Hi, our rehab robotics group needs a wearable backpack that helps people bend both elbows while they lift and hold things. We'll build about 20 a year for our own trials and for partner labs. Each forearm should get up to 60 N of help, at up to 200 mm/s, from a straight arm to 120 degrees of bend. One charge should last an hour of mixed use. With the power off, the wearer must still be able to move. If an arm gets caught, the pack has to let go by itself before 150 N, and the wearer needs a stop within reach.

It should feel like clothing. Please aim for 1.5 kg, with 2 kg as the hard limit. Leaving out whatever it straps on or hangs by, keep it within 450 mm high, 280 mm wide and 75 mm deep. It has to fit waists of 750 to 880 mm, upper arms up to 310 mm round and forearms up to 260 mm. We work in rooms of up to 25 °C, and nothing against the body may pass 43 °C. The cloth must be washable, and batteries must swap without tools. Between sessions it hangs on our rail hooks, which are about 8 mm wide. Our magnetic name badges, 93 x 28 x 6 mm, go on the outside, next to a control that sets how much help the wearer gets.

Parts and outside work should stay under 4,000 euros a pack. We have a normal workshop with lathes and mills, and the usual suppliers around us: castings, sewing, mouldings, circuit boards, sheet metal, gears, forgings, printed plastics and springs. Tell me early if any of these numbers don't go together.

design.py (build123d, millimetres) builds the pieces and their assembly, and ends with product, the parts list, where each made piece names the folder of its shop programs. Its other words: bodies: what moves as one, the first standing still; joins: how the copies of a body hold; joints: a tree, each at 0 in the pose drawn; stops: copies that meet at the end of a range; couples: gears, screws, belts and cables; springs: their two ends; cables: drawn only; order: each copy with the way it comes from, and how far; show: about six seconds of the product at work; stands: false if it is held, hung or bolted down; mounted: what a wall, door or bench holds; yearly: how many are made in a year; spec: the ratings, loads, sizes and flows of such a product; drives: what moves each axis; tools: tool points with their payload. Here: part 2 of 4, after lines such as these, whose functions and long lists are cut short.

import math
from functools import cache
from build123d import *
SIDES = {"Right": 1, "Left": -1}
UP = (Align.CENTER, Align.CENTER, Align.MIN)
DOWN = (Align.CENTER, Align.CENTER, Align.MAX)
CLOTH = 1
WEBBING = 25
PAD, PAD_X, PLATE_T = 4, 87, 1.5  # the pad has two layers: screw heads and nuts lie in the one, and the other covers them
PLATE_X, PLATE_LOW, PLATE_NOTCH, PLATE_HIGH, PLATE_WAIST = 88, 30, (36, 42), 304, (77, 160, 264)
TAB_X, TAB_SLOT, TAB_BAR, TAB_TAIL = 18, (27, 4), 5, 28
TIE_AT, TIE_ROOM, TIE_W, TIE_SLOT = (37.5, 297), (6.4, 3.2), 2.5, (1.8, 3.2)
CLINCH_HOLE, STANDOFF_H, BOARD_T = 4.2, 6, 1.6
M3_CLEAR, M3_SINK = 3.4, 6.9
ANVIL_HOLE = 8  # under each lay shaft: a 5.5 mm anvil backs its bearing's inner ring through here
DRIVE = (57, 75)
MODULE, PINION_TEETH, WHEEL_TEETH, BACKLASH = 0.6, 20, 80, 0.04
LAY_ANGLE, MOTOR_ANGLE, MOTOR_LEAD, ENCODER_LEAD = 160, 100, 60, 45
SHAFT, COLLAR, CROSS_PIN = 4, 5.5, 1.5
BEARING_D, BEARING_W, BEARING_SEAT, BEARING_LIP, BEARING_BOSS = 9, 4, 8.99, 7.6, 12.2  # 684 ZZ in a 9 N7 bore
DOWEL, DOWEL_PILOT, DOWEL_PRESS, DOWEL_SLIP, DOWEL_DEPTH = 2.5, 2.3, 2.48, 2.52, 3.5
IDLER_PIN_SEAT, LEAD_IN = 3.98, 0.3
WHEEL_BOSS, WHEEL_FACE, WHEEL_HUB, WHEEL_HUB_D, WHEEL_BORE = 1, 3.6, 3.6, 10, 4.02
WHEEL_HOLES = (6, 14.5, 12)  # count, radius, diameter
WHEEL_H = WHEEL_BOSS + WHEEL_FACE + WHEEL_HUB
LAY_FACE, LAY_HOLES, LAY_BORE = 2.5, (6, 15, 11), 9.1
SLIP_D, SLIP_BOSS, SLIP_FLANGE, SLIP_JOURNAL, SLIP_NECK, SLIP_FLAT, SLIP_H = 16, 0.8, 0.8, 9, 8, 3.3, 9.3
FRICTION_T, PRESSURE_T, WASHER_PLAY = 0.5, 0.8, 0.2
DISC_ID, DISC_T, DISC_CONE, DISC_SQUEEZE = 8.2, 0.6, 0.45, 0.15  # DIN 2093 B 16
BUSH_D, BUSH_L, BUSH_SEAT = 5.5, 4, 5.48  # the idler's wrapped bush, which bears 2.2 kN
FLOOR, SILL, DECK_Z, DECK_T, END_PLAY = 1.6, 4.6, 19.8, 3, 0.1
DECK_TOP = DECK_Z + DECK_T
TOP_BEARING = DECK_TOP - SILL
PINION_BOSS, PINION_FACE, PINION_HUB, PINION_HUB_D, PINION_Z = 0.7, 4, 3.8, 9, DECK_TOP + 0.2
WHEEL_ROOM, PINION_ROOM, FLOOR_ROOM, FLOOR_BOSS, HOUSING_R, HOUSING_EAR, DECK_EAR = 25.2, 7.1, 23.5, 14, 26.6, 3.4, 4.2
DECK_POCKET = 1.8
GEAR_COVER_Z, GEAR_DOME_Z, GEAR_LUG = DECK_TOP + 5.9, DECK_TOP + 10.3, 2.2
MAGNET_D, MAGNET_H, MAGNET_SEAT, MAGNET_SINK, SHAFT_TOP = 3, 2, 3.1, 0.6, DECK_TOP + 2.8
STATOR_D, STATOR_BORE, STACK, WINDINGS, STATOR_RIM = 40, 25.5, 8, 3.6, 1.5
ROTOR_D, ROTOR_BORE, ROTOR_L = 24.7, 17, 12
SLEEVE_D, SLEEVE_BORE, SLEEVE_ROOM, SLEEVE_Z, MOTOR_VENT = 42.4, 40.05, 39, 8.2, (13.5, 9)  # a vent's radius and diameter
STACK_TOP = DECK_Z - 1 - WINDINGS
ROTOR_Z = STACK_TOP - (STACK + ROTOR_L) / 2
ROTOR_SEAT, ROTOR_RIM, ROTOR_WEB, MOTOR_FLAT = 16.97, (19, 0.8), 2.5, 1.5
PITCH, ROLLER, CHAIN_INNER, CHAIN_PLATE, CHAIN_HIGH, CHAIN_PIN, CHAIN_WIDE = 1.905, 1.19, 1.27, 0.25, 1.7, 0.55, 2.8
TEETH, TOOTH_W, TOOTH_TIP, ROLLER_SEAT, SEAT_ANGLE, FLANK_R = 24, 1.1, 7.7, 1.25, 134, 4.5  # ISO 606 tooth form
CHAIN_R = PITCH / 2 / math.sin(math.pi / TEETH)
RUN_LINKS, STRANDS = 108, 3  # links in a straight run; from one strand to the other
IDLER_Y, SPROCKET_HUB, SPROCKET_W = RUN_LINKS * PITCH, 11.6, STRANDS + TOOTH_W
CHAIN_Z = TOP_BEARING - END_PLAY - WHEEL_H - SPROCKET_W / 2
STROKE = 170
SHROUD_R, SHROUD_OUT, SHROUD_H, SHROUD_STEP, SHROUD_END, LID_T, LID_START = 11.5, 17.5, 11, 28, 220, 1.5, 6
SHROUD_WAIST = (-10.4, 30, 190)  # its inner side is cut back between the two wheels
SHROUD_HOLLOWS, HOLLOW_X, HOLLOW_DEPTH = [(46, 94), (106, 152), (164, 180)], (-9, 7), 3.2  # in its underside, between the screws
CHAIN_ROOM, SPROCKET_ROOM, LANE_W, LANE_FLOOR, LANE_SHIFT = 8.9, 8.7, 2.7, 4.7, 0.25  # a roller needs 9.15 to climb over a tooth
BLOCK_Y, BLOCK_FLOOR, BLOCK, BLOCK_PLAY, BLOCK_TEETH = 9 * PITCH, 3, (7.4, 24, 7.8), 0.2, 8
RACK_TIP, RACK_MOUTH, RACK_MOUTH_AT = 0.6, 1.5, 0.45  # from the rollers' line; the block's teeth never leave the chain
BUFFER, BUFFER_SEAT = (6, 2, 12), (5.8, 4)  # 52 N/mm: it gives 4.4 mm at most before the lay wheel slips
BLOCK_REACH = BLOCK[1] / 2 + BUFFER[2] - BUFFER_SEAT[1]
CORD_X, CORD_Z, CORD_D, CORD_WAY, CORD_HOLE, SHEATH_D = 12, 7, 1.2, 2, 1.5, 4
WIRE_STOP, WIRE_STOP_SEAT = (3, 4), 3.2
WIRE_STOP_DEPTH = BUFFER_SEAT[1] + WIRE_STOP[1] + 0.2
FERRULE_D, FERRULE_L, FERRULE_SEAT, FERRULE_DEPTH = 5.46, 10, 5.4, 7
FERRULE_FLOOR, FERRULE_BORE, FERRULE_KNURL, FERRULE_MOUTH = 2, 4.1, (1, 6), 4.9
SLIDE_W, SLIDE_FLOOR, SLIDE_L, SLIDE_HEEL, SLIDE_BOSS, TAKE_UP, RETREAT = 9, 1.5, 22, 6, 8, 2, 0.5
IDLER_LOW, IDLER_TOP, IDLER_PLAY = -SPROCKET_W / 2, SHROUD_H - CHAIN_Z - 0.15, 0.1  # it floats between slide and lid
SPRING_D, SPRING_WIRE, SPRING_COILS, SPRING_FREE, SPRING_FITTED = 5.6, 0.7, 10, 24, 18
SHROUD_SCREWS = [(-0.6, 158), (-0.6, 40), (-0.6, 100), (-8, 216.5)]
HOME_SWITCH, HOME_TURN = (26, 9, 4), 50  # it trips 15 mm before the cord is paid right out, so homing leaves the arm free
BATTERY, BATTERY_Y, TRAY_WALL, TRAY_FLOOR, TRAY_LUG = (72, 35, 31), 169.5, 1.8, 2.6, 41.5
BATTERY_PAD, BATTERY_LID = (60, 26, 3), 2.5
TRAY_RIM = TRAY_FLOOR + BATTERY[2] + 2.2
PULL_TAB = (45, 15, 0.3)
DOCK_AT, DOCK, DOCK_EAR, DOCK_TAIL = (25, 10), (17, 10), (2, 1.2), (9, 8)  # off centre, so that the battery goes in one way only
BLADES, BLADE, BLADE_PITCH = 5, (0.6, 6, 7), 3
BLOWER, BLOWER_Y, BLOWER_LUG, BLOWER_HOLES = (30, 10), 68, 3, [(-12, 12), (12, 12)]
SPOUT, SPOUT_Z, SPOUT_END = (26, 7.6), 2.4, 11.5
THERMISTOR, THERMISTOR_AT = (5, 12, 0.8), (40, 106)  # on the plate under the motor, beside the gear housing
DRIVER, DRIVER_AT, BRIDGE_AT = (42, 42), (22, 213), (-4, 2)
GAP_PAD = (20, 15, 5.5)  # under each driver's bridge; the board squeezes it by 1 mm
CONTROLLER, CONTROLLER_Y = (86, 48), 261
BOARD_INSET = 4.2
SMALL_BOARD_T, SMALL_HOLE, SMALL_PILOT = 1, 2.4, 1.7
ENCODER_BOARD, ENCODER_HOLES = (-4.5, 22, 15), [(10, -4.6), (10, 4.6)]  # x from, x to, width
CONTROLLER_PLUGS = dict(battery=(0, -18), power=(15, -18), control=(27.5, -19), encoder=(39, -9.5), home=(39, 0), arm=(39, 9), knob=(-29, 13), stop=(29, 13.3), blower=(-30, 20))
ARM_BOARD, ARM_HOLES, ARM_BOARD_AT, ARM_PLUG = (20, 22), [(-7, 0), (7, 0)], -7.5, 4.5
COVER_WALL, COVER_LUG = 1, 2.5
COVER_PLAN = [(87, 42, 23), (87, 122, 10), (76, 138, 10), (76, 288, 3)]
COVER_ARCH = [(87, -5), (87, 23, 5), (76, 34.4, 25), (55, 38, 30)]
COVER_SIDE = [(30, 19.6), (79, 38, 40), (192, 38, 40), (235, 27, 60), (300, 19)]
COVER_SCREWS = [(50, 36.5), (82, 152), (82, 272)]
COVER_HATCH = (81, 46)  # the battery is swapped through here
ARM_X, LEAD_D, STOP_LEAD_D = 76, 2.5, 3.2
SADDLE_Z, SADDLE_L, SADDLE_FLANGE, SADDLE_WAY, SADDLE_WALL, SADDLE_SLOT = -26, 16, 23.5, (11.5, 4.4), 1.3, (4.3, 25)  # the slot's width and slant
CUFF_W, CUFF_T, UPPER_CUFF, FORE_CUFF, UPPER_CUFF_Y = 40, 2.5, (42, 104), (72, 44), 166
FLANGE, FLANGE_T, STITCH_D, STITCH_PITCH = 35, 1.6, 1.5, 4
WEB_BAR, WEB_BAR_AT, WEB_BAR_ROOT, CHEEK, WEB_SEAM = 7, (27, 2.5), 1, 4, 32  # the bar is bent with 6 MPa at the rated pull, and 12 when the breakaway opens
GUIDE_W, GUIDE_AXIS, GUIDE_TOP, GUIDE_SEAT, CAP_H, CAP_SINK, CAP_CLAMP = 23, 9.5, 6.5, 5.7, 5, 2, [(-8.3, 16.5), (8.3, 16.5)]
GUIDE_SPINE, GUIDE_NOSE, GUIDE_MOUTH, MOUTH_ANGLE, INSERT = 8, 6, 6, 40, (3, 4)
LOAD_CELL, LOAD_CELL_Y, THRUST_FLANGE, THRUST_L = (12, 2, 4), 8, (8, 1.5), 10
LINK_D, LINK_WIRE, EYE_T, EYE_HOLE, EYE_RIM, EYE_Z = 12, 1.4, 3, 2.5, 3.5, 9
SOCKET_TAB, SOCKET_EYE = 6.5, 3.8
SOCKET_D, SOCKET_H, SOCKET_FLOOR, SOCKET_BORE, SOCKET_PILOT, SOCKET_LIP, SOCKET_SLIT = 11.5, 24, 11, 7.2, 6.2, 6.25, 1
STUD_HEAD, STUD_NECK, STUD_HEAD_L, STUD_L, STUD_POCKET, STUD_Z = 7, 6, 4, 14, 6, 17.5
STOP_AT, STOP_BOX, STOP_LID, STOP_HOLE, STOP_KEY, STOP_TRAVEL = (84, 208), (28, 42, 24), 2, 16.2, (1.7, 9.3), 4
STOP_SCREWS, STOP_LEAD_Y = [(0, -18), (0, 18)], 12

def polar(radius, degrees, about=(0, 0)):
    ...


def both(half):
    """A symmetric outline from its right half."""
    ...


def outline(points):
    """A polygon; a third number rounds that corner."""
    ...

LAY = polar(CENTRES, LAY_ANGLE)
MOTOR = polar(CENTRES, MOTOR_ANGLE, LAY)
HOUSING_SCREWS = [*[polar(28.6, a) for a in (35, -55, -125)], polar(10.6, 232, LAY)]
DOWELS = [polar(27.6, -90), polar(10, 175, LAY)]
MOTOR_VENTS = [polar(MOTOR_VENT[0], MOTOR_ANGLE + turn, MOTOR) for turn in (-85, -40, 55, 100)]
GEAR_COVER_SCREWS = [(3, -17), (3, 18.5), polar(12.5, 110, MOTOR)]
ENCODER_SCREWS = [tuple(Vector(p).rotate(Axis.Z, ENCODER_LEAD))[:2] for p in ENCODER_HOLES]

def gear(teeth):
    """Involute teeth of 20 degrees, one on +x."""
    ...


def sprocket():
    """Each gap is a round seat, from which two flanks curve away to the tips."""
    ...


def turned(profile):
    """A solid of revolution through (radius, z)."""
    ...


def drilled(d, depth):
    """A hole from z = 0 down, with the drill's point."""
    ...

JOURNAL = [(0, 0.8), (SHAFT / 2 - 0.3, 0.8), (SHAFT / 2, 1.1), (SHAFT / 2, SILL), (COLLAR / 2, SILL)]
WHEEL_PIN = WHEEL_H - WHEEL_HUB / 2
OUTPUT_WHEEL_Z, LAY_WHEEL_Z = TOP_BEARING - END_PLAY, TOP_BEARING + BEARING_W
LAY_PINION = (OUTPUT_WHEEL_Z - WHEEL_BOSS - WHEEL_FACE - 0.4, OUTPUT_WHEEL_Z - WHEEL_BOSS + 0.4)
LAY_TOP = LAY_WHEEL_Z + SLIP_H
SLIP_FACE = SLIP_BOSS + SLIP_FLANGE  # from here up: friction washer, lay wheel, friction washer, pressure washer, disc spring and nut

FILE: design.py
SLIP_PIN, PRESSURE_Z = SLIP_FACE + FRICTION_T + LAY_FACE / 2, SLIP_FACE + 2 * FRICTION_T + LAY_FACE
SLIP_STEP, SLIP_NUT_Z = PRESSURE_Z - 0.2, PRESSURE_Z + PRESSURE_T + DISC_T + DISC_CONE - DISC_SQUEEZE


def make_wheel():
    with BuildPart() as wheel:
        with BuildSketch(Plane.XY.offset(WHEEL_BOSS)):
            add(gear(WHEEL_TEETH))
            with PolarLocations(WHEEL_HOLES[1], WHEEL_HOLES[0], 30):
                Circle(WHEEL_HOLES[2] / 2, mode=Mode.SUBTRACT)
        extrude(amount=WHEEL_FACE, dir=(0, 0, 1))
        add(turned([(0, 0), (COLLAR / 2, 0), (COLLAR / 2, WHEEL_BOSS), (WHEEL_HUB_D / 2, WHEEL_BOSS), (WHEEL_HUB_D / 2, WHEEL_H - 0.3), (WHEEL_HUB_D / 2 - 0.3, WHEEL_H), (0, WHEEL_H)]))
        with Locations((0, 0, WHEEL_H)):
            CounterSinkHole(WHEEL_BORE / 2, WHEEL_BORE / 2 + LEAD_IN, counter_sink_angle=90)
        with Locations(Location((0, 0, WHEEL_PIN), (0, 90, 0))):
            Cylinder(CROSS_PIN / 2, WHEEL_HUB_D + 1, mode=Mode.SUBTRACT)
    return wheel.part


def make_lay_wheel():
    with BuildPart() as wheel:
        with BuildSketch():
            add(gear(WHEEL_TEETH))
            with PolarLocations(LAY_HOLES[1], LAY_HOLES[0], 30):
                Circle(LAY_HOLES[2] / 2, mode=Mode.SUBTRACT)
        extrude(amount=LAY_FACE, dir=(0, 0, 1))
        with Locations((0, 0, LAY_FACE)):
            CounterSinkHole(LAY_BORE / 2, LAY_BORE / 2 + LEAD_IN, counter_sink_angle=90)
    return wheel.part


SLIP_SIDE = [(SLIP_D / 2, SLIP_BOSS), (SLIP_D / 2, SLIP_FACE), (SLIP_JOURNAL / 2, SLIP_FACE), (SLIP_JOURNAL / 2, SLIP_STEP - 0.2), (SLIP_JOURNAL / 2 - 0.2, SLIP_STEP), (SLIP_NECK / 2, SLIP_STEP),
             (SLIP_NECK / 2, SLIP_H - 0.5), (SLIP_NECK / 2 - 0.5, SLIP_H)]


def make_slip_hub():
    """Pinned to the lay shaft; the wheel's bore shuts the pin in."""
    with BuildPart() as hub:
        add(turned([(0, 0), (COLLAR / 2, 0), (COLLAR / 2, SLIP_BOSS), *SLIP_SIDE, (0, SLIP_H)]))
        with Locations((0, SLIP_FLAT, SLIP_STEP)):
            Box(SLIP_D, SLIP_D, SLIP_H, align=(Align.CENTER, Align.MIN, Align.MIN), mode=Mode.SUBTRACT)  # keys the pressure washer
        with Locations((0, 0, SLIP_H)):
            CounterSinkHole(WHEEL_BORE / 2, WHEEL_BORE / 2 + LEAD_IN, counter_sink_angle=90)
        with Locations(Location((0, 0, SLIP_PIN), (0, 90, 0))):
            Cylinder(CROSS_PIN / 2, SLIP_JOURNAL + 1, mode=Mode.SUBTRACT)
    return hub.part


def make_friction_washer():
    return tube(SLIP_D, SLIP_JOURNAL + WASHER_PLAY, FRICTION_T)


def make_pressure_washer():
    with BuildPart() as washer:
        with BuildSketch():
            Circle((SLIP_D + 1) / 2)
            Circle((SLIP_NECK + WASHER_PLAY) / 2, mode=Mode.SUBTRACT)
            with Locations((0, SLIP_FLAT + WASHER_PLAY / 2)):
                Rectangle(SLIP_NECK, 1, align=(Align.CENTER, Align.MIN))
        extrude(amount=PRESSURE_T)
    return washer.part


def make_motor_pinion():
    with BuildPart() as pinion:
        with BuildSketch():
            add(gear(PINION_TEETH))
        extrude(amount=PINION_FACE, dir=(0, 0, 1))
        Cylinder(PINION_HUB_D / 2, PINION_FACE + PINION_HUB, align=UP)
        Cylinder(COLLAR / 2, PINION_BOSS, align=DOWN)  # on the bearing's inner ring
        with Locations(Location((0, 0, -PINION_BOSS), (180, 0, 0))):
            CounterSinkHole(WHEEL_BORE / 2, WHEEL_BORE / 2 + LEAD_IN, counter_sink_angle=90)
        with Locations(Location((0, 0, PINION_FACE + PINION_HUB / 2), (0, 90, 0))):
            Cylinder(1, PINION_HUB_D, align=UP, mode=Mode.SUBTRACT)  # M2 for the set screw
    return pinion.part


def make_lay_shaft():
    with BuildPart() as shaft:
        add(turned([*JOURNAL, (COLLAR / 2, OUTPUT_WHEEL_Z), (SHAFT / 2, OUTPUT_WHEEL_Z), (SHAFT / 2, LAY_TOP - 0.3), (SHAFT / 2 - 0.3, LAY_TOP), (0, LAY_TOP)]))
        with BuildSketch(Plane.XY.offset(LAY_PINION[0])):
            add(gear(PINION_TEETH))
        extrude(amount=LAY_PINION[1] - LAY_PINION[0], dir=(0, 0, 1))
        with Locations(Location((0, 0, LAY_WHEEL_Z + SLIP_PIN), (0, 90, 0))):
            Cylinder(CROSS_PIN / 2, 2 * SHAFT, mode=Mode.SUBTRACT)
    return shaft.part


def twin_sprocket():
    with BuildPart(mode=Mode.PRIVATE) as wheels:
        with BuildSketch(*[Plane.XY.offset(side * STRANDS / 2) for side in (-1, 1)]):
            add(sprocket())
        extrude(amount=TOOTH_W / 2, both=True)
        Cylinder(SPROCKET_HUB / 2, SPROCKET_W)
    return wheels.part


def make_sprocket_shaft():
    with BuildPart() as shaft:
        add(turned([*JOURNAL, (COLLAR / 2, CHAIN_Z), (SHAFT / 2, CHAIN_Z), (SHAFT / 2, SHAFT_TOP - 0.2), (SHAFT / 2 - 0.1, SHAFT_TOP), (0, SHAFT_TOP)]))
        with Locations((0, 0, CHAIN_Z)):
            add(twin_sprocket())
        with Locations(Location((0, 0, OUTPUT_WHEEL_Z - WHEEL_PIN), (0, 90, 0))):
            Cylinder(CROSS_PIN / 2, 2 * SHAFT, mode=Mode.SUBTRACT)
        with Locations((0, 0, SHAFT_TOP)):
            add(drilled(MAGNET_SEAT, MAGNET_SINK), mode=Mode.SUBTRACT)  # centres the encoder's magnet, which stands clear of the steel
    return shaft.part


def make_idler():
    with BuildPart() as idler:
        add(twin_sprocket())
        Cylinder(SLIDE_BOSS / 2, IDLER_TOP, align=UP)
        with Locations((0, 0, IDLER_TOP)):
            CounterSinkHole(BUSH_SEAT / 2, BUSH_SEAT / 2 + LEAD_IN, counter_sink_angle=90)  # for a 4 x 5.5 wrapped bush
    return idler.part


ROTOR_SHAFT_TOP, ROTOR_FLAT_Z = PINION_Z + PINION_FACE + PINION_HUB, PINION_Z + PINION_FACE - 1
ROTOR_SHAFT = [(ROTOR_RIM[0] / 2, ROTOR_Z - ROTOR_RIM[1]), (ROTOR_RIM[0] / 2, ROTOR_Z), (ROTOR_SEAT / 2, ROTOR_Z), (ROTOR_SEAT / 2, ROTOR_Z + ROTOR_WEB - LEAD_IN), (ROTOR_SEAT / 2 - LEAD_IN, ROTOR_Z + ROTOR_WEB),
               (COLLAR / 2, ROTOR_Z + ROTOR_WEB), (COLLAR / 2, SLEEVE_Z), (SHAFT / 2, SLEEVE_Z), (SHAFT / 2, ROTOR_SHAFT_TOP - LEAD_IN), (SHAFT / 2 - LEAD_IN, ROTOR_SHAFT_TOP)]
ROTOR_HOLES = (6, 5.6, 4)  # count, radius, diameter


def make_rotor_shaft():
    """The magnet ring is bonded on its web, and stands round the deck's bearing tube."""
    with BuildPart() as shaft:
        add(turned([(0, ROTOR_SHAFT[0][1]), *ROTOR_SHAFT, (0, ROTOR_SHAFT_TOP)]))
        with Locations((MOTOR_FLAT + 1, 0, ROTOR_FLAT_Z)):
            Box(2, SHAFT, ROTOR_SHAFT_TOP, align=UP, mode=Mode.SUBTRACT)  # for the pinion's set screw
        with Locations((0, 0, ROTOR_Z + ROTOR_WEB)):
            with PolarLocations(ROTOR_HOLES[1], ROTOR_HOLES[0]):
                Hole(ROTOR_HOLES[2] / 2)
    return shaft.part


# ---------------------------------------------------------------- gear housing, deck and cover

def blended(circles, radius):
    """Circles of (centre, radius) as one outline, rounded where they meet."""
    with BuildSketch(mode=Mode.PRIVATE) as shape:
        for centre, r in circles:
            with Locations(centre):
                Circle(r + radius)
        offset(amount=-radius)
    return shape.sketch


def relief(centre, inner, outer, middle, span):
    """A curved pocket about a centre, between two radii, and so many degrees each way from its middle."""
    with BuildSketch(mode=Mode.PRIVATE) as shape:
        SlotArc(Edge.make_circle((inner + outer) / 2, Plane((*centre, 0)), middle - span, middle + span), outer - inner)
    return shape.sketch


def ears(radius):
    return [(p, radius) for p in HOUSING_SCREWS] + [(p, 3) for p in DOWELS]


WAY_IN = [(-SHROUD_R - 0.2, 0), (SHROUD_OUT + 0.2, 0), (SHROUD_OUT + 0.2, HOUSING_R + 8), (-SHROUD_R - 0.2, HOUSING_R + 8)]  # of the shroud's nose
DECK_RELIEFS = [((0, 0), 8.5, 20.5, 0, 42), (LAY, 16, 24.5, 210, 45)]
MOTOR_BEARINGS = (SLEEVE_Z, TOP_BEARING)
SPACER = (8.9, 7.6, TOP_BEARING - SLEEVE_Z - BEARING_W)  # between their outer rings


def make_right_gear_housing():
    with BuildPart() as housing:
        with BuildSketch():
            add(blended([((0, 0), HOUSING_R), (LAY, PINION_ROOM + 1), *ears(HOUSING_EAR)], 3.2))
        extrude(amount=DECK_Z)
        with BuildSketch(Plane.XY.offset(SILL)):
            Circle(WHEEL_ROOM)
            with Locations(LAY):
                Circle(PINION_ROOM)
        extrude(amount=DECK_Z, mode=Mode.SUBTRACT)
        with BuildSketch(Plane.XY.offset(FLOOR)):
            Circle(FLOOR_ROOM)
            Polygon(*WAY_IN, align=None)
            Circle(FLOOR_BOSS / 2, mode=Mode.SUBTRACT)
        extrude(amount=DECK_Z, mode=Mode.SUBTRACT)
        with Locations((0, 0, SILL), (*LAY, SILL)):
            CounterSinkHole(BEARING_SEAT / 2, BEARING_SEAT / 2 + LEAD_IN, BEARING_W, 90)  # for a 684 bearing
            Hole(BEARING_LIP / 2)
        with Locations(*[(*p, DECK_Z) for p in HOUSING_SCREWS]):
            Hole(1.5)  # M3 from both ends
        with Locations(*[(*p, DECK_Z) for p in DOWELS]):
            CounterBoreHole(DOWEL_PILOT / 2, DOWEL_PRESS / 2, DOWEL_DEPTH, DOWEL_DEPTH + 0.8)
    return housing.part


def make_right_deck():
    """It carries the upper bearings, and is the motor's housing and heat sink."""
    with BuildPart() as deck:
        with BuildSketch(Plane.XY.offset(DECK_Z)):
            add(blended([((0, 0), HOUSING_R), (LAY, HOUSING_R), (MOTOR, SLEEVE_D / 2 + 0.3), *ears(DECK_EAR)], 3.2))
        extrude(amount=DECK_T)
        with BuildSketch(Plane.XY.offset(DECK_Z)):
            add([relief(*pocket) for pocket in DECK_RELIEFS])
        extrude(amount=DECK_POCKET, mode=Mode.SUBTRACT)
        with Locations((0, 0, TOP_BEARING), (*LAY, TOP_BEARING)):
            Cylinder(BEARING_BOSS / 2, DECK_Z - TOP_BEARING, align=UP)
        with Locations(MOTOR):
            seat, room = SLEEVE_BORE / 2, SLEEVE_ROOM / 2  # the stator's seat leaves room for its glue
            add(turned([(SLEEVE_D / 2, DECK_Z), (SLEEVE_D / 2, SLEEVE_Z), (seat + LEAD_IN, SLEEVE_Z), (seat, SLEEVE_Z + LEAD_IN), (seat, STACK_TOP), (room, STACK_TOP), (room, DECK_Z)]))
        with Locations((*MOTOR, SLEEVE_Z)):
            Cylinder(BEARING_BOSS / 2, DECK_Z - SLEEVE_Z, align=UP)
        for mouth in ((0, 0, TOP_BEARING), (*LAY, TOP_BEARING), (*MOTOR, SLEEVE_Z)):
            with Locations(Location(mouth, (180, 0, 0))):
                CounterSinkHole(BEARING_SEAT / 2, BEARING_SEAT / 2 + LEAD_IN, TOP_BEARING + BEARING_W - mouth[2], 90)  # for 684 bearings
                Hole(BEARING_LIP / 2)
        with Locations(*[(*p, DECK_TOP) for p in MOTOR_VENTS]):
            Hole(MOTOR_VENT[1] / 2)
        with Locations(*[(*p, DECK_TOP) for p in HOUSING_SCREWS]):
            CounterSinkHole(M3_CLEAR / 2, M3_SINK / 2, DECK_T + 0.1, 90)
        with Locations(*[(*p, DECK_TOP) for p in DOWELS]):
            Hole(DOWEL_SLIP / 2)
        with Locations(*[(*p, DECK_TOP) for p in GEAR_COVER_SCREWS]):
            Hole(1.25)  # M2.5
    return deck.part


def make_right_gear_cover():
    with BuildPart() as cover:
        with BuildSketch(Plane.XY.offset(DECK_TOP)):
            add(blended([(LAY, WHEEL_ROOM + 1.4), (MOTOR, PINION_ROOM + 1.6), ((0, 0), 6)], 2))
            with Locations(*ENCODER_SCREWS):
                Circle(2.7)
            with Locations(polar(ENCODER_HOLES[0][0] / 2 + 1, ENCODER_LEAD)):
                Rectangle(ENCODER_HOLES[0][0] - 2, 2 * ENCODER_HOLES[1][1] + 2, ENCODER_LEAD)
        extrude(amount=GEAR_COVER_Z - DECK_TOP)
        with BuildSketch(Plane.XY.offset(DECK_TOP)):
            for screw, towards in zip(GEAR_COVER_SCREWS, (LAY, LAY, MOTOR)):
                SlotCenterPoint(((screw[0] + towards[0]) / 2, (screw[1] + towards[1]) / 2), screw, 6.5)
        extrude(amount=GEAR_LUG)
        for centre, room in ((LAY, SLIP_D / 2 + 1.3), (MOTOR, 6.3)):
            with Locations((*centre, DECK_TOP)):
                Cylinder(room + 1.2, GEAR_DOME_Z - DECK_TOP, align=UP)
                Cylinder(room, GEAR_DOME_Z - DECK_TOP - 1, align=UP, mode=Mode.SUBTRACT)
        for centre, radius in ((LAY, WHEEL_ROOM + 0.1), (MOTOR, PINION_ROOM + 0.3)):
            with Locations((*centre, DECK_TOP)):
                Cylinder(radius, GEAR_COVER_Z - DECK_TOP - 1.2, align=UP, mode=Mode.SUBTRACT)
        with Locations(Location((*polar(1.5, ENCODER_LEAD), DECK_TOP), (0, 0, ENCODER_LEAD))):
            Box(10, 7.4, 10, align=UP, mode=Mode.SUBTRACT)  # the encoder chip looks through here
        with Locations(*[(*p, GEAR_COVER_Z) for p in ENCODER_SCREWS]):
            Hole(SMALL_PILOT / 2)
        with Locations(*[(*p, GEAR_COVER_Z) for p in GEAR_COVER_SCREWS]):
            Hole(1.45)
    return cover.part


def make_motor_stator():
    """The stack's seating face is the origin; the Hall board and the leads' pads lie toward +z."""
    outer, inner, top = STATOR_D / 2 - STATOR_RIM, STATOR_BORE / 2 + 1.3, STACK + WINDINGS
    with BuildPart() as stator:
        add(turned([(STATOR_BORE / 2, 0), (inner, 0), (inner, 1 - WINDINGS), (inner + 1, -WINDINGS), (outer - 1, -WINDINGS), (outer, 1 - WINDINGS), (outer, 0), (STATOR_D / 2, 0),
                    (STATOR_D / 2, STACK), (outer, STACK), (outer, top - 1), (outer - 1, top), (inner + 1, top), (inner, top - 1), (inner, STACK), (STATOR_BORE / 2, STACK)]))
        with BuildSketch(Plane.XY.offset(top)):
            Circle(outer)
            Circle(STATOR_BORE / 2 + 0.4, mode=Mode.SUBTRACT)
            Rectangle(STATOR_D, STATOR_D, align=(Align.MAX, Align.CENTER), mode=Mode.SUBTRACT)
        extrude(amount=1.2)
        with Locations(*[((outer + inner) / 2, 1.4 * (k - 2.5), top) for k in range(6)]):
            Box(1.2, 1.2, 2.5, align=UP)
    return stator.part


def make_bearing_spacer():
    return tube(*SPACER)


def make_motor_rotor():
    return tube(ROTOR_D, ROTOR_BORE, ROTOR_L)


# ---------------------------------------------------------------- chain, shroud and take-up

def chain_links():
    """The middle of each link: up the pulling run, round the idler, and back round the sprocket."""
    half = [(CHAIN_R, k * PITCH) for k in range(RUN_LINKS)] + [polar(CHAIN_R, k * 360 / TEETH, (0, IDLER_Y)) for k in range(TEETH // 2)]
    pins = [Vector(p) for p in half] + [Vector(-x, IDLER_Y - y) for x, y in half]
    return [Location((p + q) / 2, (0, 0, math.degrees(math.atan2(q.Y - p.Y, q.X - p.X)))) for p, q in zip(pins, pins[1:] + pins[:1])]


def chain_link(inside, round_d, round_l, bore):
    with BuildPart() as link:
        with BuildSketch():
            SlotCenterToCenter(PITCH, CHAIN_HIGH)
        extrude(amount=inside / 2 + CHAIN_PLATE, both=True)
        Box(3 * PITCH, PITCH, inside, mode=Mode.SUBTRACT)
        with Locations((-PITCH / 2, 0), (PITCH / 2, 0)):
            Cylinder(round_d / 2, round_l)
            if bore:
                Cylinder(bore / 2, CHAIN_WIDE, mode=Mode.SUBTRACT)
    return link.part.solid()


def make_chain():
    inner = chain_link(CHAIN_INNER, ROLLER, CHAIN_INNER, CHAIN_PIN + 0.04)
    outer = chain_link(CHAIN_INNER + 2 * CHAIN_PLATE + 0.06, CHAIN_PIN, CHAIN_WIDE, 0)
    return Part(Compound([(inner, outer)[k % 2].moved(place * Pos(0, 0, side * STRANDS / 2)) for side in (-1, 1) for k, place in enumerate(chain_links())]).wrapped)


def shroud_plan(start=None):
    x, low, high = SHROUD_WAIST
    foot = [(-SHROUD_R, start, 1), (SHROUD_OUT, start, 1)] if start else [(-SHROUD_R, -SHROUD_R, 11), (SHROUD_OUT, -SHROUD_R, 8)]
    return outline([*foot, (SHROUD_OUT, SHROUD_END, 1), (-SHROUD_R, SHROUD_END, 3), (-SHROUD_R, high + 6), (x, high), (x, low + 6), (-SHROUD_R, low)])


SPRING_Y = IDLER_Y - SLIDE_L - SPRING_FITTED
BLOCK_END = BLOCK_Y + STROKE + BLOCK_REACH
SHROUD_POCKETS = {  # floor, centre, width, length, corner radius
    "block's lane": (BLOCK_FLOOR, (CORD_X, BLOCK_Y + STROKE / 2), BLOCK[0] + BLOCK_PLAY, STROKE + 2 * BLOCK_REACH, 1.3),  # its ends meet the block's buffers
    "idler's room": (LANE_FLOOR, (0, IDLER_Y + (TAKE_UP - RETREAT) / 2), 2 * CHAIN_ROOM, 2 * CHAIN_ROOM + TAKE_UP + RETREAT, CHAIN_ROOM - 0.1),
    "spring's seat": (CHAIN_Z - SPRING_D / 2, (0, SPRING_Y + SPRING_FITTED / 2 + 2), SPRING_D + 0.6, SPRING_FITTED + 4, 1.6),
    "slide's lane": (SLIDE_FLOOR, (0, IDLER_Y - SLIDE_L / 2 + 2 + (TAKE_UP - RETREAT) / 2), SLIDE_W + BLOCK_PLAY, SLIDE_L + 4 + TAKE_UP + RETREAT, 1.3),
    **{f"{name} relief": (-0.3, (0, y), 9, length, 3.1) for name, y, length in (("nose's", 23.5, 24), ("lower", 70, 51), ("upper", 129, 49))},
    **{f"{name} run": (LANE_FLOOR, (x, IDLER_Y / 2), LANE_W, IDLER_Y, 1.3) for name, x in (("slack", -CHAIN_R), ("pulling", CHAIN_R + LANE_SHIFT))},  # keeps the chains in the block's teeth
}

def make_right_shroud():
    with BuildPart() as shroud:
        with BuildSketch():
            add(shroud_plan())
        extrude(amount=SHROUD_H, dir=(0, 0, 1))
        with Locations((0, SHROUD_STEP, 0)):
            Box(40, 50, FLOOR, align=(Align.CENTER, Align.MAX, Align.MIN), mode=Mode.SUBTRACT)  # the nose lies on the housing's floor
        Cylinder(SPROCKET_ROOM, SHROUD_H, align=UP, mode=Mode.SUBTRACT)
        with BuildSketch():
            for start, end in SHROUD_HOLLOWS:
                with Locations((sum(HOLLOW_X) / 2, (start + end) / 2)):
                    RectangleRounded(HOLLOW_X[1] - HOLLOW_X[0], end - start, 3.1)
        extrude(amount=HOLLOW_DEPTH, mode=Mode.SUBTRACT)
        for floor, centre, width, length, radius in SHROUD_POCKETS.values():
            with BuildSketch(Plane.XY.offset(floor)):
                with Locations(centre):
                    RectangleRounded(width, length, radius)
            extrude(amount=2 * SHROUD_H, mode=Mode.SUBTRACT)
        with Locations(*[(*p, SHROUD_H) for p in SHROUD_SCREWS]):
            Hole(M3_CLEAR / 2)
        with Locations(Location((CORD_X, SHROUD_END, CORD_Z), (-90, 0, 0))):
            add(drilled(FERRULE_SEAT, FERRULE_DEPTH), mode=Mode.SUBTRACT)
            Hole(CORD_WAY / 2, SHROUD_END - BLOCK_END + 1)
    return shroud.part


def make_shroud_lid():
    with BuildPart() as lid:
        with BuildSketch():
            add(shroud_plan(LID_START))
            with Locations(*SHROUD_SCREWS):
                Circle(M3_CLEAR / 2, mode=Mode.SUBTRACT)
        extrude(amount=LID_T / 2, both=True)
    return lid.part


BLOCK_TIP = CHAIN_R - RACK_TIP - CORD_X
BLOCK_SEATS, BLOCK_FLANKS = ([(x - CORD_X, (k - BLOCK_TEETH / 2) * PITCH) for k in range(BLOCK_TEETH + 1)] for x in (CHAIN_R, CHAIN_R - RACK_MOUTH_AT))


BLOCK_ROWS = [CHAIN_Z - CORD_Z + side * STRANDS / 2 for side in (-1, 1)]


def make_stop_block():
    """Two rows of teeth on its side lie in the chains. Its origin is on the cord; it serves both sides."""
    low = BLOCK_FLOOR + BLOCK_PLAY / 2 - CORD_Z
    with BuildPart() as block:
        with BuildSketch(Plane.XY.offset(low)):
            RectangleRounded(*BLOCK[:2], 0.5)
        extrude(amount=BLOCK[2])
        with BuildSketch(*[Plane.XY.offset(z) for z in BLOCK_ROWS]):
            Rectangle(-BLOCK_TIP, BLOCK_TEETH * PITCH, align=(Align.MAX, Align.CENTER))
            for spots, d in ((BLOCK_SEATS, ROLLER_SEAT), (BLOCK_FLANKS, RACK_MOUTH)):
                with Locations(*spots):
                    Circle(d / 2, mode=Mode.SUBTRACT)
        extrude(amount=TOOTH_W / 2, both=True)
        with Locations(*[Location((0, end * BLOCK[1] / 2, 0), (-90 * end, 0, 0)) for end in (-1, 1)]):
            Hole(CORD_HOLE / 2)
            add(drilled(*BUFFER_SEAT), mode=Mode.SUBTRACT)
            add(drilled(WIRE_STOP_SEAT, WIRE_STOP_DEPTH), mode=Mode.SUBTRACT)  # the lower buffer shuts the cord's stop in, so that the block also pushes it
        with Locations((0, 0, low + BLOCK[2])):
            Hole(MAGNET_SEAT / 2, MAGNET_H + 0.1)
    return block.part


def make_buffer():
    return tube(*BUFFER)


def make_wire_stop():
    return tube(WIRE_STOP[0], CORD_D, WIRE_STOP[1])


SLIDE_SEAT = CHAIN_Z + IDLER_LOW - IDLER_PLAY


def make_idler_slide():
    with BuildPart() as slide:
        with BuildSketch(Plane.XY.offset(SLIDE_FLOOR)):
            with Locations((0, 2 - SLIDE_L / 2)):
                RectangleRounded(SLIDE_W, SLIDE_L + 4, 1.3)
        extrude(amount=SHROUD_H - SLIDE_FLOOR - 0.1)
        with Locations((0, SLIDE_HEEL - SLIDE_L, SLIDE_SEAT - 0.5)):
            Box(2 * SLIDE_W, 2 * SLIDE_L, SHROUD_H, align=(Align.CENTER, Align.MIN, Align.MIN), mode=Mode.SUBTRACT)
        with Locations((0, 0, SLIDE_FLOOR)):
            Cylinder(SLIDE_BOSS / 2 - 0.5, SLIDE_SEAT - SLIDE_FLOOR, align=UP)
            Cylinder(IDLER_PIN_SEAT / 2, SHROUD_H, align=UP, mode=Mode.SUBTRACT)
    return slide.part


def make_take_up_spring():
    return tube(SPRING_D, SPRING_D - 2 * SPRING_WIRE, SPRING_FITTED)


def ferrule(foot, length):
    """The sheath is bonded in it."""
    mouth = (FERRULE_MOUTH - FERRULE_BORE) / 2
    return turned([(CORD_HOLE / 2, 0), *foot, (FERRULE_D / 2, length), (FERRULE_MOUTH / 2, length), (FERRULE_BORE / 2, length - mouth), (FERRULE_BORE / 2, FERRULE_FLOOR), (CORD_HOLE / 2, FERRULE_FLOOR)])


def make_ferrule():
    with BuildPart() as end:
        add(ferrule([(FERRULE_D / 2 - 0.4, 0), (FERRULE_D / 2, 0.4)], FERRULE_L))
    return end.part


def make_thrust_ferrule():
    """It slides in the cord guide, and its flange brings the sheath's thrust onto the load cell."""
    d, thick = THRUST_FLANGE
    with BuildPart() as end:
        add(ferrule([(d / 2, 0), (d / 2, thick), (FERRULE_D / 2, thick)], THRUST_L))
    return end.part


def make_home_switch():
    with BuildPart() as switch:
        with BuildSketch():
            with Locations((HOME_SWITCH[0] / 2 - 4.5, 0)):
                RectangleRounded(*HOME_SWITCH[:2], 2)
            Circle(1.6, mode=Mode.SUBTRACT)
        extrude(amount=HOME_SWITCH[2])
    return switch.part


# ---------------------------------------------------------------- back plate, boards and covers

def on_plate(points, origin=DRIVE):
    return both([(origin[0] + x, origin[1] + y) for x, y in points])


def board_holes(size):
    return [(i * (size[0] / 2 - BOARD_INSET), j * (size[1] / 2 - BOARD_INSET)) for i in (1, -1) for j in (-1, 1)]


TRAY_SCREWS = both([(TRAY_LUG, BATTERY_Y)])
NUT_SPOTS = on_plate(SHROUD_SCREWS) + both(COVER_SCREWS) + TRAY_SCREWS
BLOWER_SCREWS = [(x, BLOWER_Y + y) for x, y in BLOWER_HOLES]
STANDOFF_SPOTS = on_plate(board_holes(DRIVER), DRIVER_AT) + [(x, CONTROLLER_Y + y) for x, y in board_holes(CONTROLLER)]


def make_back_plate():
    """It is closed under the motors and the drivers, and spreads their heat."""
    waist, low, high = PLATE_WAIST
    side = [(PLATE_X, low, 3), (waist, low + 8, 6), (waist, high - 8, 6), (PLATE_X, high, 3)]
    with BuildPart() as plate:
        with BuildSketch():
            add(outline(both([(*PLATE_NOTCH, 2), (PLATE_NOTCH[0] + 5, PLATE_LOW, 3), (PLATE_X, PLATE_LOW, 32), *side, (PLATE_X, PLATE_HIGH, 24)])))
            with Locations(*both([(TAB_X, PLATE_NOTCH[1] + TAB_BAR + TAB_SLOT[1] / 2), (TAB_X, PLATE_HIGH - TAB_BAR - TAB_SLOT[1] / 2)])):
                RectangleRounded(*TAB_SLOT, 1, mode=Mode.SUBTRACT)  # for 25 mm webbing
            with Locations(*NUT_SPOTS, *BLOWER_SCREWS, *STANDOFF_SPOTS):
                Circle(CLINCH_HOLE / 2, mode=Mode.SUBTRACT)
            with Locations(*on_plate(HOUSING_SCREWS)):
                Circle(M3_CLEAR / 2, mode=Mode.SUBTRACT)
            with Locations(*on_plate([LAY])):
                Circle(ANVIL_HOLE / 2, mode=Mode.SUBTRACT)
            with Locations(*both([TIE_AT])):
                with GridLocations(TIE_ROOM[0] + TIE_SLOT[0], 1, 2, 1):
                    RectangleRounded(*TIE_SLOT, 0.3, mode=Mode.SUBTRACT)
            windows = [(both([DRIVE]), 38, 38), (both([(59, 145), (59, 204)]), 22, 46), (both([(60, 262)]), 22, 42), ([(0, CONTROLLER_Y)], 66, 42),
                       ([(-11, BATTERY_Y)], 46, 28), ([(0, BLOWER_Y - 2)], 22, 18)]
            for centres, width, length in windows:
                with Locations(*centres):
                    RectangleRounded(width, length, 8, mode=Mode.SUBTRACT)
        extrude(amount=-PLATE_T, dir=(0, 0, 1))
    return plate.part


def pad_layer(holes=()):
    with BuildPart() as pad:
        with BuildSketch():
            add(outline(both([(38, PLATE_NOTCH[1] + 12, 2), (38, PLATE_LOW - 2, 2), (PAD_X, PLATE_LOW - 2, 32), (PAD_X, PLATE_HIGH + 2, 24), (43.5, PLATE_HIGH + 2, 2), (43.5, PLATE_HIGH - 12, 2)])))
            for hole in holes:
                with Locations(hole):
                    Circle(3.6, mode=Mode.SUBTRACT)
        extrude(amount=PAD / 2, dir=(0, 0, 1))
    return pad.part


def make_back_pad():
    return pad_layer([*NUT_SPOTS, *BLOWER_SCREWS, *on_plate(HOUSING_SCREWS)])


def make_lining_pad():
    return pad_layer()


def board(size, thick, holes, hole, centre=(0, 0)):
    with BuildPart() as laminate:
        with BuildSketch():
            with Locations(centre):
                RectangleRounded(*size, 1.5)
            with Locations(*holes):
                Circle(hole / 2, mode=Mode.SUBTRACT)
        extrude(amount=thick)
    return laminate.part


def make_controller_board():
    return board(CONTROLLER, BOARD_T, board_holes(CONTROLLER), 3.2)


def make_driver_board():
    return board(DRIVER, BOARD_T, board_holes(DRIVER), 3.2)


def make_gap_pad():
    with BuildPart() as pad:
        Box(*GAP_PAD, align=UP)
    return pad.part


def make_encoder_board():
    start, end, width = ENCODER_BOARD
    return board((end - start, width), SMALL_BOARD_T, ENCODER_HOLES, SMALL_HOLE, ((start + end) / 2, 0))


def make_arm_board():
    return board(ARM_BOARD, SMALL_BOARD_T, ARM_HOLES, SMALL_HOLE)


def make_battery():
    with BuildPart() as pack:
        Box(*BATTERY, align=UP)
        fillet(pack.edges(), 2.5)
        with Locations(DOCK_AT):
            with GridLocations(BLADE_PITCH, 1, BLADES, 1):
                Box(BLADE[0], BLADE[1] + 1, BLADE[2] + 0.5, align=UP, mode=Mode.SUBTRACT)  # its sprung contacts lie in these slots
        with Locations((DOCK_AT[0] + 8 - PULL_TAB[0] / 2, 0, BATTERY[2])):
            Box(*PULL_TAB, align=UP)  # the pull tab, folded down under the lid
    return pack.part


TRAY_ROOM = (BATTERY[0] + 0.6, BATTERY[1] + 0.6)
DOCK_END = TRAY_ROOM[1] / 2 + TRAY_WALL + 2.2


def dock_body(play=0):
    with BuildPart(mode=Mode.PRIVATE) as body:
        with Locations(DOCK_AT):
            Box(DOCK[0] + play, DOCK[1] + play, TRAY_FLOOR, align=UP)
            Box(DOCK[0] + 2 * DOCK_EAR[0] + play, DOCK[1] + play, DOCK_EAR[1], align=UP)
            Box(DOCK_TAIL[0] + play, DOCK_END - DOCK_AT[1], TRAY_FLOOR, align=(Align.CENTER, Align.MIN, Align.MIN))
        with Locations((DOCK_AT[0], DOCK_END)):
            Box(DOCK_TAIL[0] + play, DOCK_END - TRAY_ROOM[1] / 2, DOCK_TAIL[1], align=(Align.CENTER, Align.MAX, Align.MIN))
    return body.part


def make_battery_connector():
    """Its ears are shut in between tray and plate, with a little float."""
    with BuildPart() as dock:
        add(dock_body())
        with Locations((*DOCK_AT, TRAY_FLOOR)):
            with GridLocations(BLADE_PITCH, 1, BLADES, 1):
                Box(*BLADE, align=UP)
    return dock.part


def tray_plan():
    with BuildSketch(mode=Mode.PRIVATE) as plan:
        RectangleRounded(TRAY_ROOM[0] + 2 * TRAY_WALL, TRAY_ROOM[1] + 2 * TRAY_WALL, 4)
    return plan.sketch


def make_battery_tray():
    """Its walls stand above the battery, and lead a blow on the lid round it into the back plate."""
    with BuildPart() as tray:
        extrude(tray_plan(), TRAY_RIM)
        with BuildSketch():
            SlotCenterToCenter(2 * TRAY_LUG, 7)
        extrude(amount=COVER_LUG)
        with BuildSketch(Plane.XY.offset(TRAY_FLOOR)):
            RectangleRounded(*TRAY_ROOM, 2)
        extrude(amount=TRAY_RIM, mode=Mode.SUBTRACT)
        with BuildSketch(Plane.YZ):
            add(outline(both([(TRAY_ROOM[1], 0), (TRAY_ROOM[1], 2.4), (TRAY_ROOM[1] / 2 + TRAY_WALL, 2.4), (TRAY_ROOM[1] / 2 + TRAY_WALL - 1.1, CLOTH + 0.3)])))
        extrude(amount=WEBBING / 2 + 0.5, both=True, mode=Mode.SUBTRACT)  # the strap passes under the floor
        with BuildSketch(Plane.XZ):
            with Locations(*both([(DOCK_AT[0], TRAY_RIM / 2)])):
                RectangleRounded(14, TRAY_RIM - 12, 4)  # for the lead, and for air
        extrude(amount=TRAY_ROOM[1], both=True, mode=Mode.SUBTRACT)
        add(dock_body(0.5), mode=Mode.SUBTRACT)
        with BuildSketch():
            with Locations((-DOCK_AT[0], 0)):
                RectangleRounded(16, TRAY_ROOM[1] - 10, 4)
        extrude(amount=TRAY_FLOOR, mode=Mode.SUBTRACT)
        chamfer(tray.faces().sort_by(Axis.Z)[-1].inner_wires()[0].edges(), 0.6)
        with Locations((-TRAY_LUG, 0, COVER_LUG), (TRAY_LUG, 0, COVER_LUG)):
            Hole(M3_CLEAR / 2)
    return tray.part


def make_battery_lid():
    with BuildPart() as lid:
        extrude(tray_plan(), BATTERY_LID)
        fillet(lid.edges().group_by(Axis.Z)[-1], 1.2)
        with BuildSketch():
            RectangleRounded(TRAY_ROOM[0] - 0.6, TRAY_ROOM[1] - 0.6, 2)
            RectangleRounded(TRAY_ROOM[0] - 3.4, TRAY_ROOM[1] - 3.4, 1, mode=Mode.SUBTRACT)
        extrude(amount=-1.2)  # spigot
    return lid.part


def make_battery_pad():
    with BuildPart() as pad:
        with BuildSketch():
            RectangleRounded(*BATTERY_PAD[:2], 3)
        extrude(amount=-BATTERY_PAD[2])
    return pad.part


def make_blower():
    """Air comes in at the top and leaves toward -y."""
    side, high = BLOWER
    with BuildPart() as blower:
        with BuildSketch():
            RectangleRounded(side, side, 2)
        extrude(amount=BLOWER_LUG)
        with BuildSketch():
            Circle(side / 2 - 0.6)
            Rectangle(SPOUT[0] + 2, side / 2, align=(Align.CENTER, Align.MAX))
        extrude(amount=high)
        with Locations((0, 0, SPOUT_Z)):
            Cylinder(side / 2 - 1.6, high - SPOUT_Z - 1, align=UP, mode=Mode.SUBTRACT)
            Box(SPOUT[0], side, high - SPOUT_Z - 1, align=(Align.CENTER, Align.MAX, Align.MIN), mode=Mode.SUBTRACT)
            Cylinder(10.5, high, align=UP, mode=Mode.SUBTRACT)
            Cylinder(7, high - SPOUT_Z - 1.5, align=UP)  # hub and blades
            with PolarLocations(9, 15):
                Box(6, 0.5, high - SPOUT_Z - 1.5, align=UP)
        with Locations(*[(*p, BLOWER_LUG) for p in BLOWER_HOLES]):
            Hole(1.35)
    return blower.part


def make_plate_thermistor():
    with BuildPart() as sensor:
        Box(*THERMISTOR, align=UP)
    return sensor.part


def cover_body(inset):
    """The inner cover's outside, or with an inset the room under it."""
    with BuildPart(mode=Mode.PRIVATE) as body:
        views = [(Plane.XY.offset(-1 if inset else 0), both(COVER_PLAN), 50, False), (Plane.XZ, both(COVER_ARCH), 320, True),
                 (Plane.YZ, [(COVER_SIDE[-1][0], -5), *reversed(COVER_SIDE), (COVER_SIDE[0][0], -5)], 100, True)]
        for k, (plane, points, length, two_ways) in enumerate(views):
            with BuildSketch(plane):
                add(outline(points))
                if inset:
                    offset(amount=-inset if k != 1 else -inset - 0.1)
            extrude(amount=length, dir=plane.z_dir, both=two_ways, mode=Mode.INTERSECT if k else Mode.ADD)
    return body.part


def make_inner_cover():
    with BuildPart() as cover:
        add(cover_body(0))
        with BuildSketch():
            for (x, y), turn in zip(both(COVER_SCREWS), (90, 0, 0, 0, 0, 90)):
                with Locations((x, y + 4) if turn else (x - math.copysign(4, x), y)):
                    SlotCenterToCenter(8, 9, rotation=turn)
        extrude(amount=COVER_LUG)
        add(cover_body(COVER_WALL), mode=Mode.SUBTRACT)
        with Locations(*[(*p, COVER_LUG) for p in both(COVER_SCREWS)]):
            Hole(M3_CLEAR / 2, COVER_LUG)
        with Locations((0, COVER_PLAN[-1][1])):
            Box(2 * (DRIVE[0] + SHROUD_OUT) + 1, 8, SHROUD_H + LID_T + 0.5, align=UP, mode=Mode.SUBTRACT)  # the shrouds, and the leads to knob, arms and stop button
        with Locations((0, COVER_PLAN[0][1])):
            Box(2 * TAB_X + TAB_SLOT[0] + 2, 8, SPOUT_Z - COVER_WALL, align=UP, mode=Mode.SUBTRACT)  # the plate's lower tabs
        for wall, mode in ((COVER_WALL, Mode.ADD), (0, Mode.SUBTRACT)):  # the spout leads the blower's air to the bottom gusset
            with BuildSketch(Plane.XZ.offset(-SPOUT_END)):
                with Locations((0, SPOUT_Z + SPOUT[1] / 2)):
                    RectangleRounded(SPOUT[0] + 2 * wall, SPOUT[1] + 2 * wall, 0.5 + wall)
            extrude(amount=SPOUT_END - BLOWER_Y + BLOWER[0] / 2 + 0.3, mode=mode)
        with BuildSketch(Plane.XY.offset(18)):
            with Locations((0, BATTERY_Y)):
                RectangleRounded(*COVER_HATCH, 4)
            with Locations(*both([(-CONTROLLER_PLUGS["knob"][0], CONTROLLER_Y + CONTROLLER_PLUGS["knob"][1] - 2)])):
                RectangleRounded(28, 22, 5)  # for the plugs of knob and stop button
            with Locations((0, DRIVE[1] + MOTOR[1] + 5)):
                with GridLocations(8, 1, 11, 1):
                    SlotOverall(36, 4.5, rotation=90)  # air comes in over the motors
            with Locations((0, DRIVER_AT[1] + 10)):
                with GridLocations(8, 1, 11, 1):
                    SlotOverall(46, 4.5, rotation=90)  # and over the boards
        extrude(amount=30, mode=Mode.SUBTRACT)
    return cover.part


# ---------------------------------------------------------------- saddles, cuffs and stop button

def stitch_holes(x, length):
    """Rows of holes along y, by which a printed piece is sewn on."""
    with Locations(*x):
        with GridLocations(1, STITCH_PITCH, 1, int(length / STITCH_PITCH) - 1) as rows:
            return rows.locations


def make_right_saddle():
    """Sewn on top of the shoulder strap, whose inner edge is its origin. Sheath and leads lie in its tunnel, and come out when they are turned into line with its slot."""
    (wide, high), (gap, slant) = SADDLE_WAY, SADDLE_SLOT
    tunnel = (wide / 2 + SADDLE_WALL, high / 2 + SADDLE_WALL)
    with BuildPart() as saddle:
        with BuildSketch():
            with Locations((SADDLE_FLANGE / 2, 0)):
                RectangleRounded(SADDLE_FLANGE, SADDLE_L, 1)
        extrude(amount=SADDLE_WALL)
        with BuildSketch(Plane.XZ):
            add(outline([(0, 0), (2 * tunnel[0], 0), (2 * tunnel[0], 2 * tunnel[1], 2.8), (0, 2 * tunnel[1], 2.8)]))
        extrude(amount=SADDLE_L / 2, both=True)
        with BuildSketch(Plane.XZ):
            with Locations(tunnel):
                RectangleRounded(wide, high, 1.5)
        extrude(amount=SADDLE_L, both=True, mode=Mode.SUBTRACT)
        chamfer([edge for face in saddle.faces().filter_by(Plane.XZ) for mouth in face.inner_wires() for edge in mouth.edges()], 0.4)  # the sheath swings with the arm
        with Locations(Location((tunnel[0], 0, tunnel[1]), (0, 0, slant))):
            Box(gap, 2 * SADDLE_L, high, align=UP, mode=Mode.SUBTRACT)
        with Locations(*stitch_holes([(SADDLE_FLANGE - x, 0) for x in (2.5, 6.5)], SADDLE_L), *[polar(y, 90 + slant, (tunnel[0], 0)) for y in (-STITCH_PITCH, 0, STITCH_PITCH)]):
            Hole(STITCH_D / 2)
    return saddle.part


def cuff_plate():
    """The sewing flange of a cuff's fitting, with a bar for 25 mm webbing beyond its +y end."""
    (y, z), span, bar = WEB_BAR_AT, FLANGE / 2 - CHEEK, WEB_BAR / 2
    boss = bar + WEB_BAR_ROOT + 0.2
    with BuildPart(mode=Mode.PRIVATE) as plate:
        with BuildSketch():
            RectangleRounded(FLANGE, CUFF_W, 3)
            with Locations(*stitch_holes(both([(FLANGE / 2 - 2.5, -6)]), CUFF_W - 10)):
                Circle(STITCH_D / 2, mode=Mode.SUBTRACT)
        extrude(amount=FLANGE_T)
        with BuildSketch(*[Plane.YZ.offset(side * (span + CHEEK / 2)) for side in SIDES.values()]):
            add(outline([(7, 0), (CUFF_W / 2 + 0.5, 0), (y - 3, z - boss, 2), (y + boss, z - boss, 4), (y + boss, z + boss, 4), (y - 5, z + boss, 5), (7, FLANGE_T)]))
        extrude(amount=CHEEK / 2, both=True)
        with Locations((0, CUFF_W / 2)):
            Box(2 * span, 2, z + bar - 1, align=(Align.CENTER, Align.MAX, Align.MIN))  # a rib ties the cheeks
        with Locations(Location((0, y, z), (0, 90, 0))):
            Cylinder(bar, 2 * span)
        fillet(plate.edges().filter_by(GeomType.CIRCLE).filter_by(lambda edge: abs(edge.radius - bar) < 0.01), WEB_BAR_ROOT)
    return plate.part


ARM_SCREWS = [(x, y + ARM_BOARD_AT) for x, y in ARM_HOLES] + CAP_CLAMP
CELL_ROOM = LOAD_CELL[2] + THRUST_FLANGE[1] + 0.2
GUIDE_END = -CUFF_W / 2 - GUIDE_NOSE


def make_cord_guide():
    """Its origin lies on the cord. Cord, load cell and ferrule drop in from the front, ready made; the sensor cap shuts them in."""
    base, end = -GUIDE_AXIS, CUFF_W / 2
    with BuildPart() as guide:
        with Locations((0, 0, base)):
            add(cuff_plate())
            Box(GUIDE_SPINE, CUFF_W, GUIDE_AXIS + GUIDE_TOP, align=UP)
        with BuildSketch(Plane.YZ):
            add(outline([(-end, base + FLANGE_T), (-end, 0), (GUIDE_END, 0), (GUIDE_END, -GUIDE_SPINE / 2)]))
        extrude(amount=GUIDE_SPINE / 2, both=True)
        with BuildSketch(Plane.XY.offset(base)):
            with Locations((0, (LOAD_CELL_Y - 4 + end) / 2)):
                Rectangle(LOAD_CELL[0] + 3.4, end - LOAD_CELL_Y + 4)
        extrude(amount=GUIDE_AXIS + GUIDE_TOP)
        with BuildSketch(Plane.XY.offset(GUIDE_TOP)):
            RectangleRounded(GUIDE_W, CUFF_W, 3)
        extrude(amount=-1.6)
        with Locations(*[(*p, GUIDE_TOP) for p in ARM_SCREWS]):
            Cylinder(INSERT[0] + 0.2, INSERT[1] + 3, align=DOWN)
            Hole(INSERT[0] / 2, INSERT[1] + 1.5)  # for M2 heat-set inserts
        for d, start, length in ((LOAD_CELL[0] + 0.3, LOAD_CELL_Y, CELL_ROOM), (GUIDE_SEAT, LOAD_CELL_Y, end), (CORD_WAY, -end, CUFF_W)):
            with BuildSketch(Plane.XZ.offset(-start)):
                SlotCenterPoint((0, GUIDE_TOP), (0, 0), d)
            extrude(amount=-length, mode=Mode.SUBTRACT)
        with Locations(Location((0, GUIDE_END, 0), (90, 0, 0))):
            CounterSinkHole(CORD_WAY / 2, GUIDE_MOUTH / 2, GUIDE_NOSE + 1, MOUTH_ANGLE)  # the cord swings in this mouth, whose other half is the cap's
    return guide.part


def make_load_cell():
    outside, bore, high = LOAD_CELL
    return turned([(bore / 2, 0), (outside / 2, 0), (outside / 2, high - 0.5), (3, high - 0.5), (3, high), (bore / 2, high)])


def make_sensor_cap():
    """Its origin lies on the cord guide's face. Its solid end clamps the lead, and its tongue closes the cord's mouth."""
    high, end = SMALL_BOARD_T + CAP_H, LOAD_CELL_Y + CELL_ROOM
    with BuildPart() as cap:
        with BuildSketch():
            RectangleRounded(GUIDE_W, CUFF_W, 3)
        extrude(amount=high)
        fillet(cap.edges().group_by(Axis.Z)[-1], 1)
        with BuildSketch():
            add(outline(both([(GUIDE_W / 2 - 1.2, 1.2 - CUFF_W / 2, 1.5), (GUIDE_W / 2 - 1.2, end, 1.5)])))
        extrude(amount=high - 1.2, dir=(0, 0, 1), mode=Mode.SUBTRACT)
        with BuildSketch(Plane.YZ):
            root = -CUFF_W / 2 - 0.1
            add(outline([(root + 1, 0), (root + 1, high - 1), (root, high - 1), (GUIDE_END, 0), (GUIDE_END, -GUIDE_TOP), (root, -GUIDE_TOP), (root, 0)]))
        extrude(amount=GUIDE_SPINE / 2, both=True)
        with Locations(Location((0, GUIDE_END, -GUIDE_TOP), (90, 0, 0))):
            CounterSinkHole(CORD_WAY / 2, GUIDE_MOUTH / 2, GUIDE_NOSE + 1, MOUTH_ANGLE)
        with Locations((-2, end, high - 1)):
            Box(1.6, CELL_ROOM - 0.5, high - 0.6, align=(Align.CENTER, Align.MAX, Align.MAX))  # holds the load cell down
        with Locations((0, end, 0)):
            Box(GUIDE_SEAT - 0.5, CUFF_W / 2 - end, GUIDE_TOP - GUIDE_SEAT / 2, align=(Align.CENTER, Align.MIN, Align.MAX))  # holds the ferrule down
        with Locations(*[(*p, SMALL_BOARD_T) for p in ARM_SCREWS[:2]]):
            Cylinder(2.4, CAP_H, align=UP)
        with Locations(*[(*p, high) for p in ARM_SCREWS[:2]]):
            Cylinder(3.3, CAP_SINK + 1.2, align=DOWN)
        with Locations(*[(*p, high) for p in ARM_SCREWS]):
            CounterBoreHole(SMALL_HOLE / 2, 2.2, CAP_SINK)
        with Locations((-ARM_PLUG, CUFF_W / 2)):
            Box(LEAD_D, CUFF_W / 2, LEAD_D - 0.2, align=UP, mode=Mode.SUBTRACT)
    return cap.part


def make_sheath_tie():
    """Closed round the sheath and the lead beside it."""
    with BuildPart() as tie:
        with BuildSketch():
            for grow, mode in ((0.8, Mode.ADD), (0, Mode.SUBTRACT)):
                with Locations((-LEAD_D / 2, 0)):
                    SlotOverall(SHEATH_D + LEAD_D + 2 * grow, SHEATH_D + 2 * grow, mode=mode)
            with Locations((0, SHEATH_D / 2)):
                Rectangle(4.5, 3.5, align=(Align.CENTER, Align.MIN))
        extrude(amount=TIE_W / 2, both=True)
    return tie.part


def make_forearm_plate():
    """Its origin lies under the cord; the hand strap's bar, toward +y, is its wrist end."""
    with BuildPart() as plate:
        add(cuff_plate())
        with BuildSketch():
            RectangleRounded(12, CUFF_W - 4, 3)
        extrude(amount=2 * FLANGE_T)
        with BuildSketch(Plane.YZ):
            Polygon((-10, FLANGE_T), (10, FLANGE_T), (3.2, EYE_Z + 2), (-3.2, EYE_Z + 2), align=None)
            with Locations((0, EYE_Z)):
                Circle(EYE_HOLE / 2 + EYE_RIM)
                Circle(EYE_HOLE / 2, mode=Mode.SUBTRACT)
        extrude(amount=EYE_T / 2, both=True)
    return plate.part


LIP_Z = STUD_Z + STUD_HEAD_L - 0.1


def make_breakaway_socket():
    """Four fingers hold the stud's head by 45 degree lips and let it go at 90 to 120 N; each pair is proved. It hangs on a ring, and so lies in line with the cord."""
    bore, lip = SOCKET_BORE / 2, SOCKET_LIP / 2
    with BuildPart() as socket:
        add(turned([(0, 0), (SOCKET_D / 2, 0), (SOCKET_D / 2, SOCKET_H - 0.5), (SOCKET_D / 2 - 0.5, SOCKET_H), (bore + 0.1, SOCKET_H), (lip, SOCKET_H - 1.3),
                    (lip, LIP_Z + bore - lip), (bore, LIP_Z), (bore, STUD_Z + 1.2), (SOCKET_PILOT / 2, STUD_Z + 0.2), (SOCKET_PILOT / 2, SOCKET_FLOOR), (0, SOCKET_FLOOR)]))
        with GridLocations(EYE_T + SOCKET_D, 1, 2, 1):
            Box(SOCKET_D, SOCKET_D, SOCKET_TAB, align=UP, mode=Mode.SUBTRACT)
        with Locations(Location((0, 0, SOCKET_EYE), (0, 90, 0))):
            Cylinder(EYE_HOLE / 2, SOCKET_D, mode=Mode.SUBTRACT)
        with Locations((0, 0, SOCKET_FLOOR + 1)):
            Box(SOCKET_SLIT, 2 * SOCKET_D, SOCKET_H, align=UP, mode=Mode.SUBTRACT)
            Box(2 * SOCKET_D, SOCKET_SLIT, SOCKET_H, align=UP, mode=Mode.SUBTRACT)
    return socket.part


def make_link_ring():
    with BuildPart() as ring:
        Torus((LINK_D - LINK_WIRE) / 2, LINK_WIRE / 2, rotation=(90, 0, 0))
    return ring.part


def make_swivel_stud():
    head, neck = STUD_HEAD / 2, STUD_NECK / 2
    with BuildPart() as stud:
        add(turned([(2, 0), (head - 0.7, 0), (head, 1.5), (head, STUD_HEAD_L), (neck, STUD_HEAD_L + head - neck), (neck, STUD_L - 0.5), (neck - 0.5, STUD_L), (CORD_HOLE / 2, STUD_L), (CORD_HOLE / 2, STUD_POCKET), (2, STUD_POCKET)]))
    return stud.part


def make_stop_box():
    """Sewn on through its floor before the lid goes on."""
    width, length, high = STOP_BOX
    with BuildPart() as box:
        with BuildSketch():
            RectangleRounded(width, length, 8)
        extrude(amount=high)
        with BuildSketch(Plane.XY.offset(FLANGE_T)):
            RectangleRounded(width - 2.4, length - 2.4, 6.8)
            with Locations(*STOP_SCREWS):
                Circle(2.8, mode=Mode.SUBTRACT)
        extrude(amount=high, mode=Mode.SUBTRACT)
        with Locations(*stitch_holes(both([(width / 2 - 5, 0)]), length - 10)):
            Hole(STITCH_D / 2)
        with Locations(*[(*p, high) for p in STOP_SCREWS]):
            Hole(SMALL_PILOT / 2, 7)
        with Locations((width / 2, STOP_LEAD_Y, high)):
            Box(6, STOP_LEAD_D, STOP_LEAD_D - 0.2, align=DOWN, mode=Mode.SUBTRACT)  # the lid clamps the lead here
    return box.part


def make_stop_lid():
    with BuildPart() as lid:
        with BuildSketch():
            RectangleRounded(*STOP_BOX[:2], 8)
            Circle(STOP_HOLE / 2, mode=Mode.SUBTRACT)  # for a 16 mm button
            Rectangle(*STOP_KEY, align=(Align.CENTER, Align.MIN), mode=Mode.SUBTRACT)  # and its key
            with Locations(*STOP_SCREWS):
                Circle(SMALL_HOLE / 2, mode=Mode.SUBTRACT)
        extrude(amount=-STOP_LID)
    return lid.part


def make_stop_body():
    with BuildPart() as body:
        add(turned([(0, -19), (7, -19), (7, -10), (8, -10), (8, 0), (10, 0), (10, 4), (5.1, 4), (5.1, -3), (0, -3)]))
        with Locations((0, 7)):
            Box(STOP_KEY[0] - 0.3, STOP_KEY[1] - 7.3, STOP_LID - 0.3, align=(Align.CENTER, Align.MIN, Align.MAX))
    return body.part


def make_stop_head():
    with BuildPart() as head:
        with BuildSketch(Plane.XZ):
            add(outline([(0, 1.5), (5, 1.5), (5, 4 + STOP_TRAVEL), (15, 4 + STOP_TRAVEL), (15, 17, 4), (0, 19)]))
        revolve(axis=Axis.Z)
    return head.part
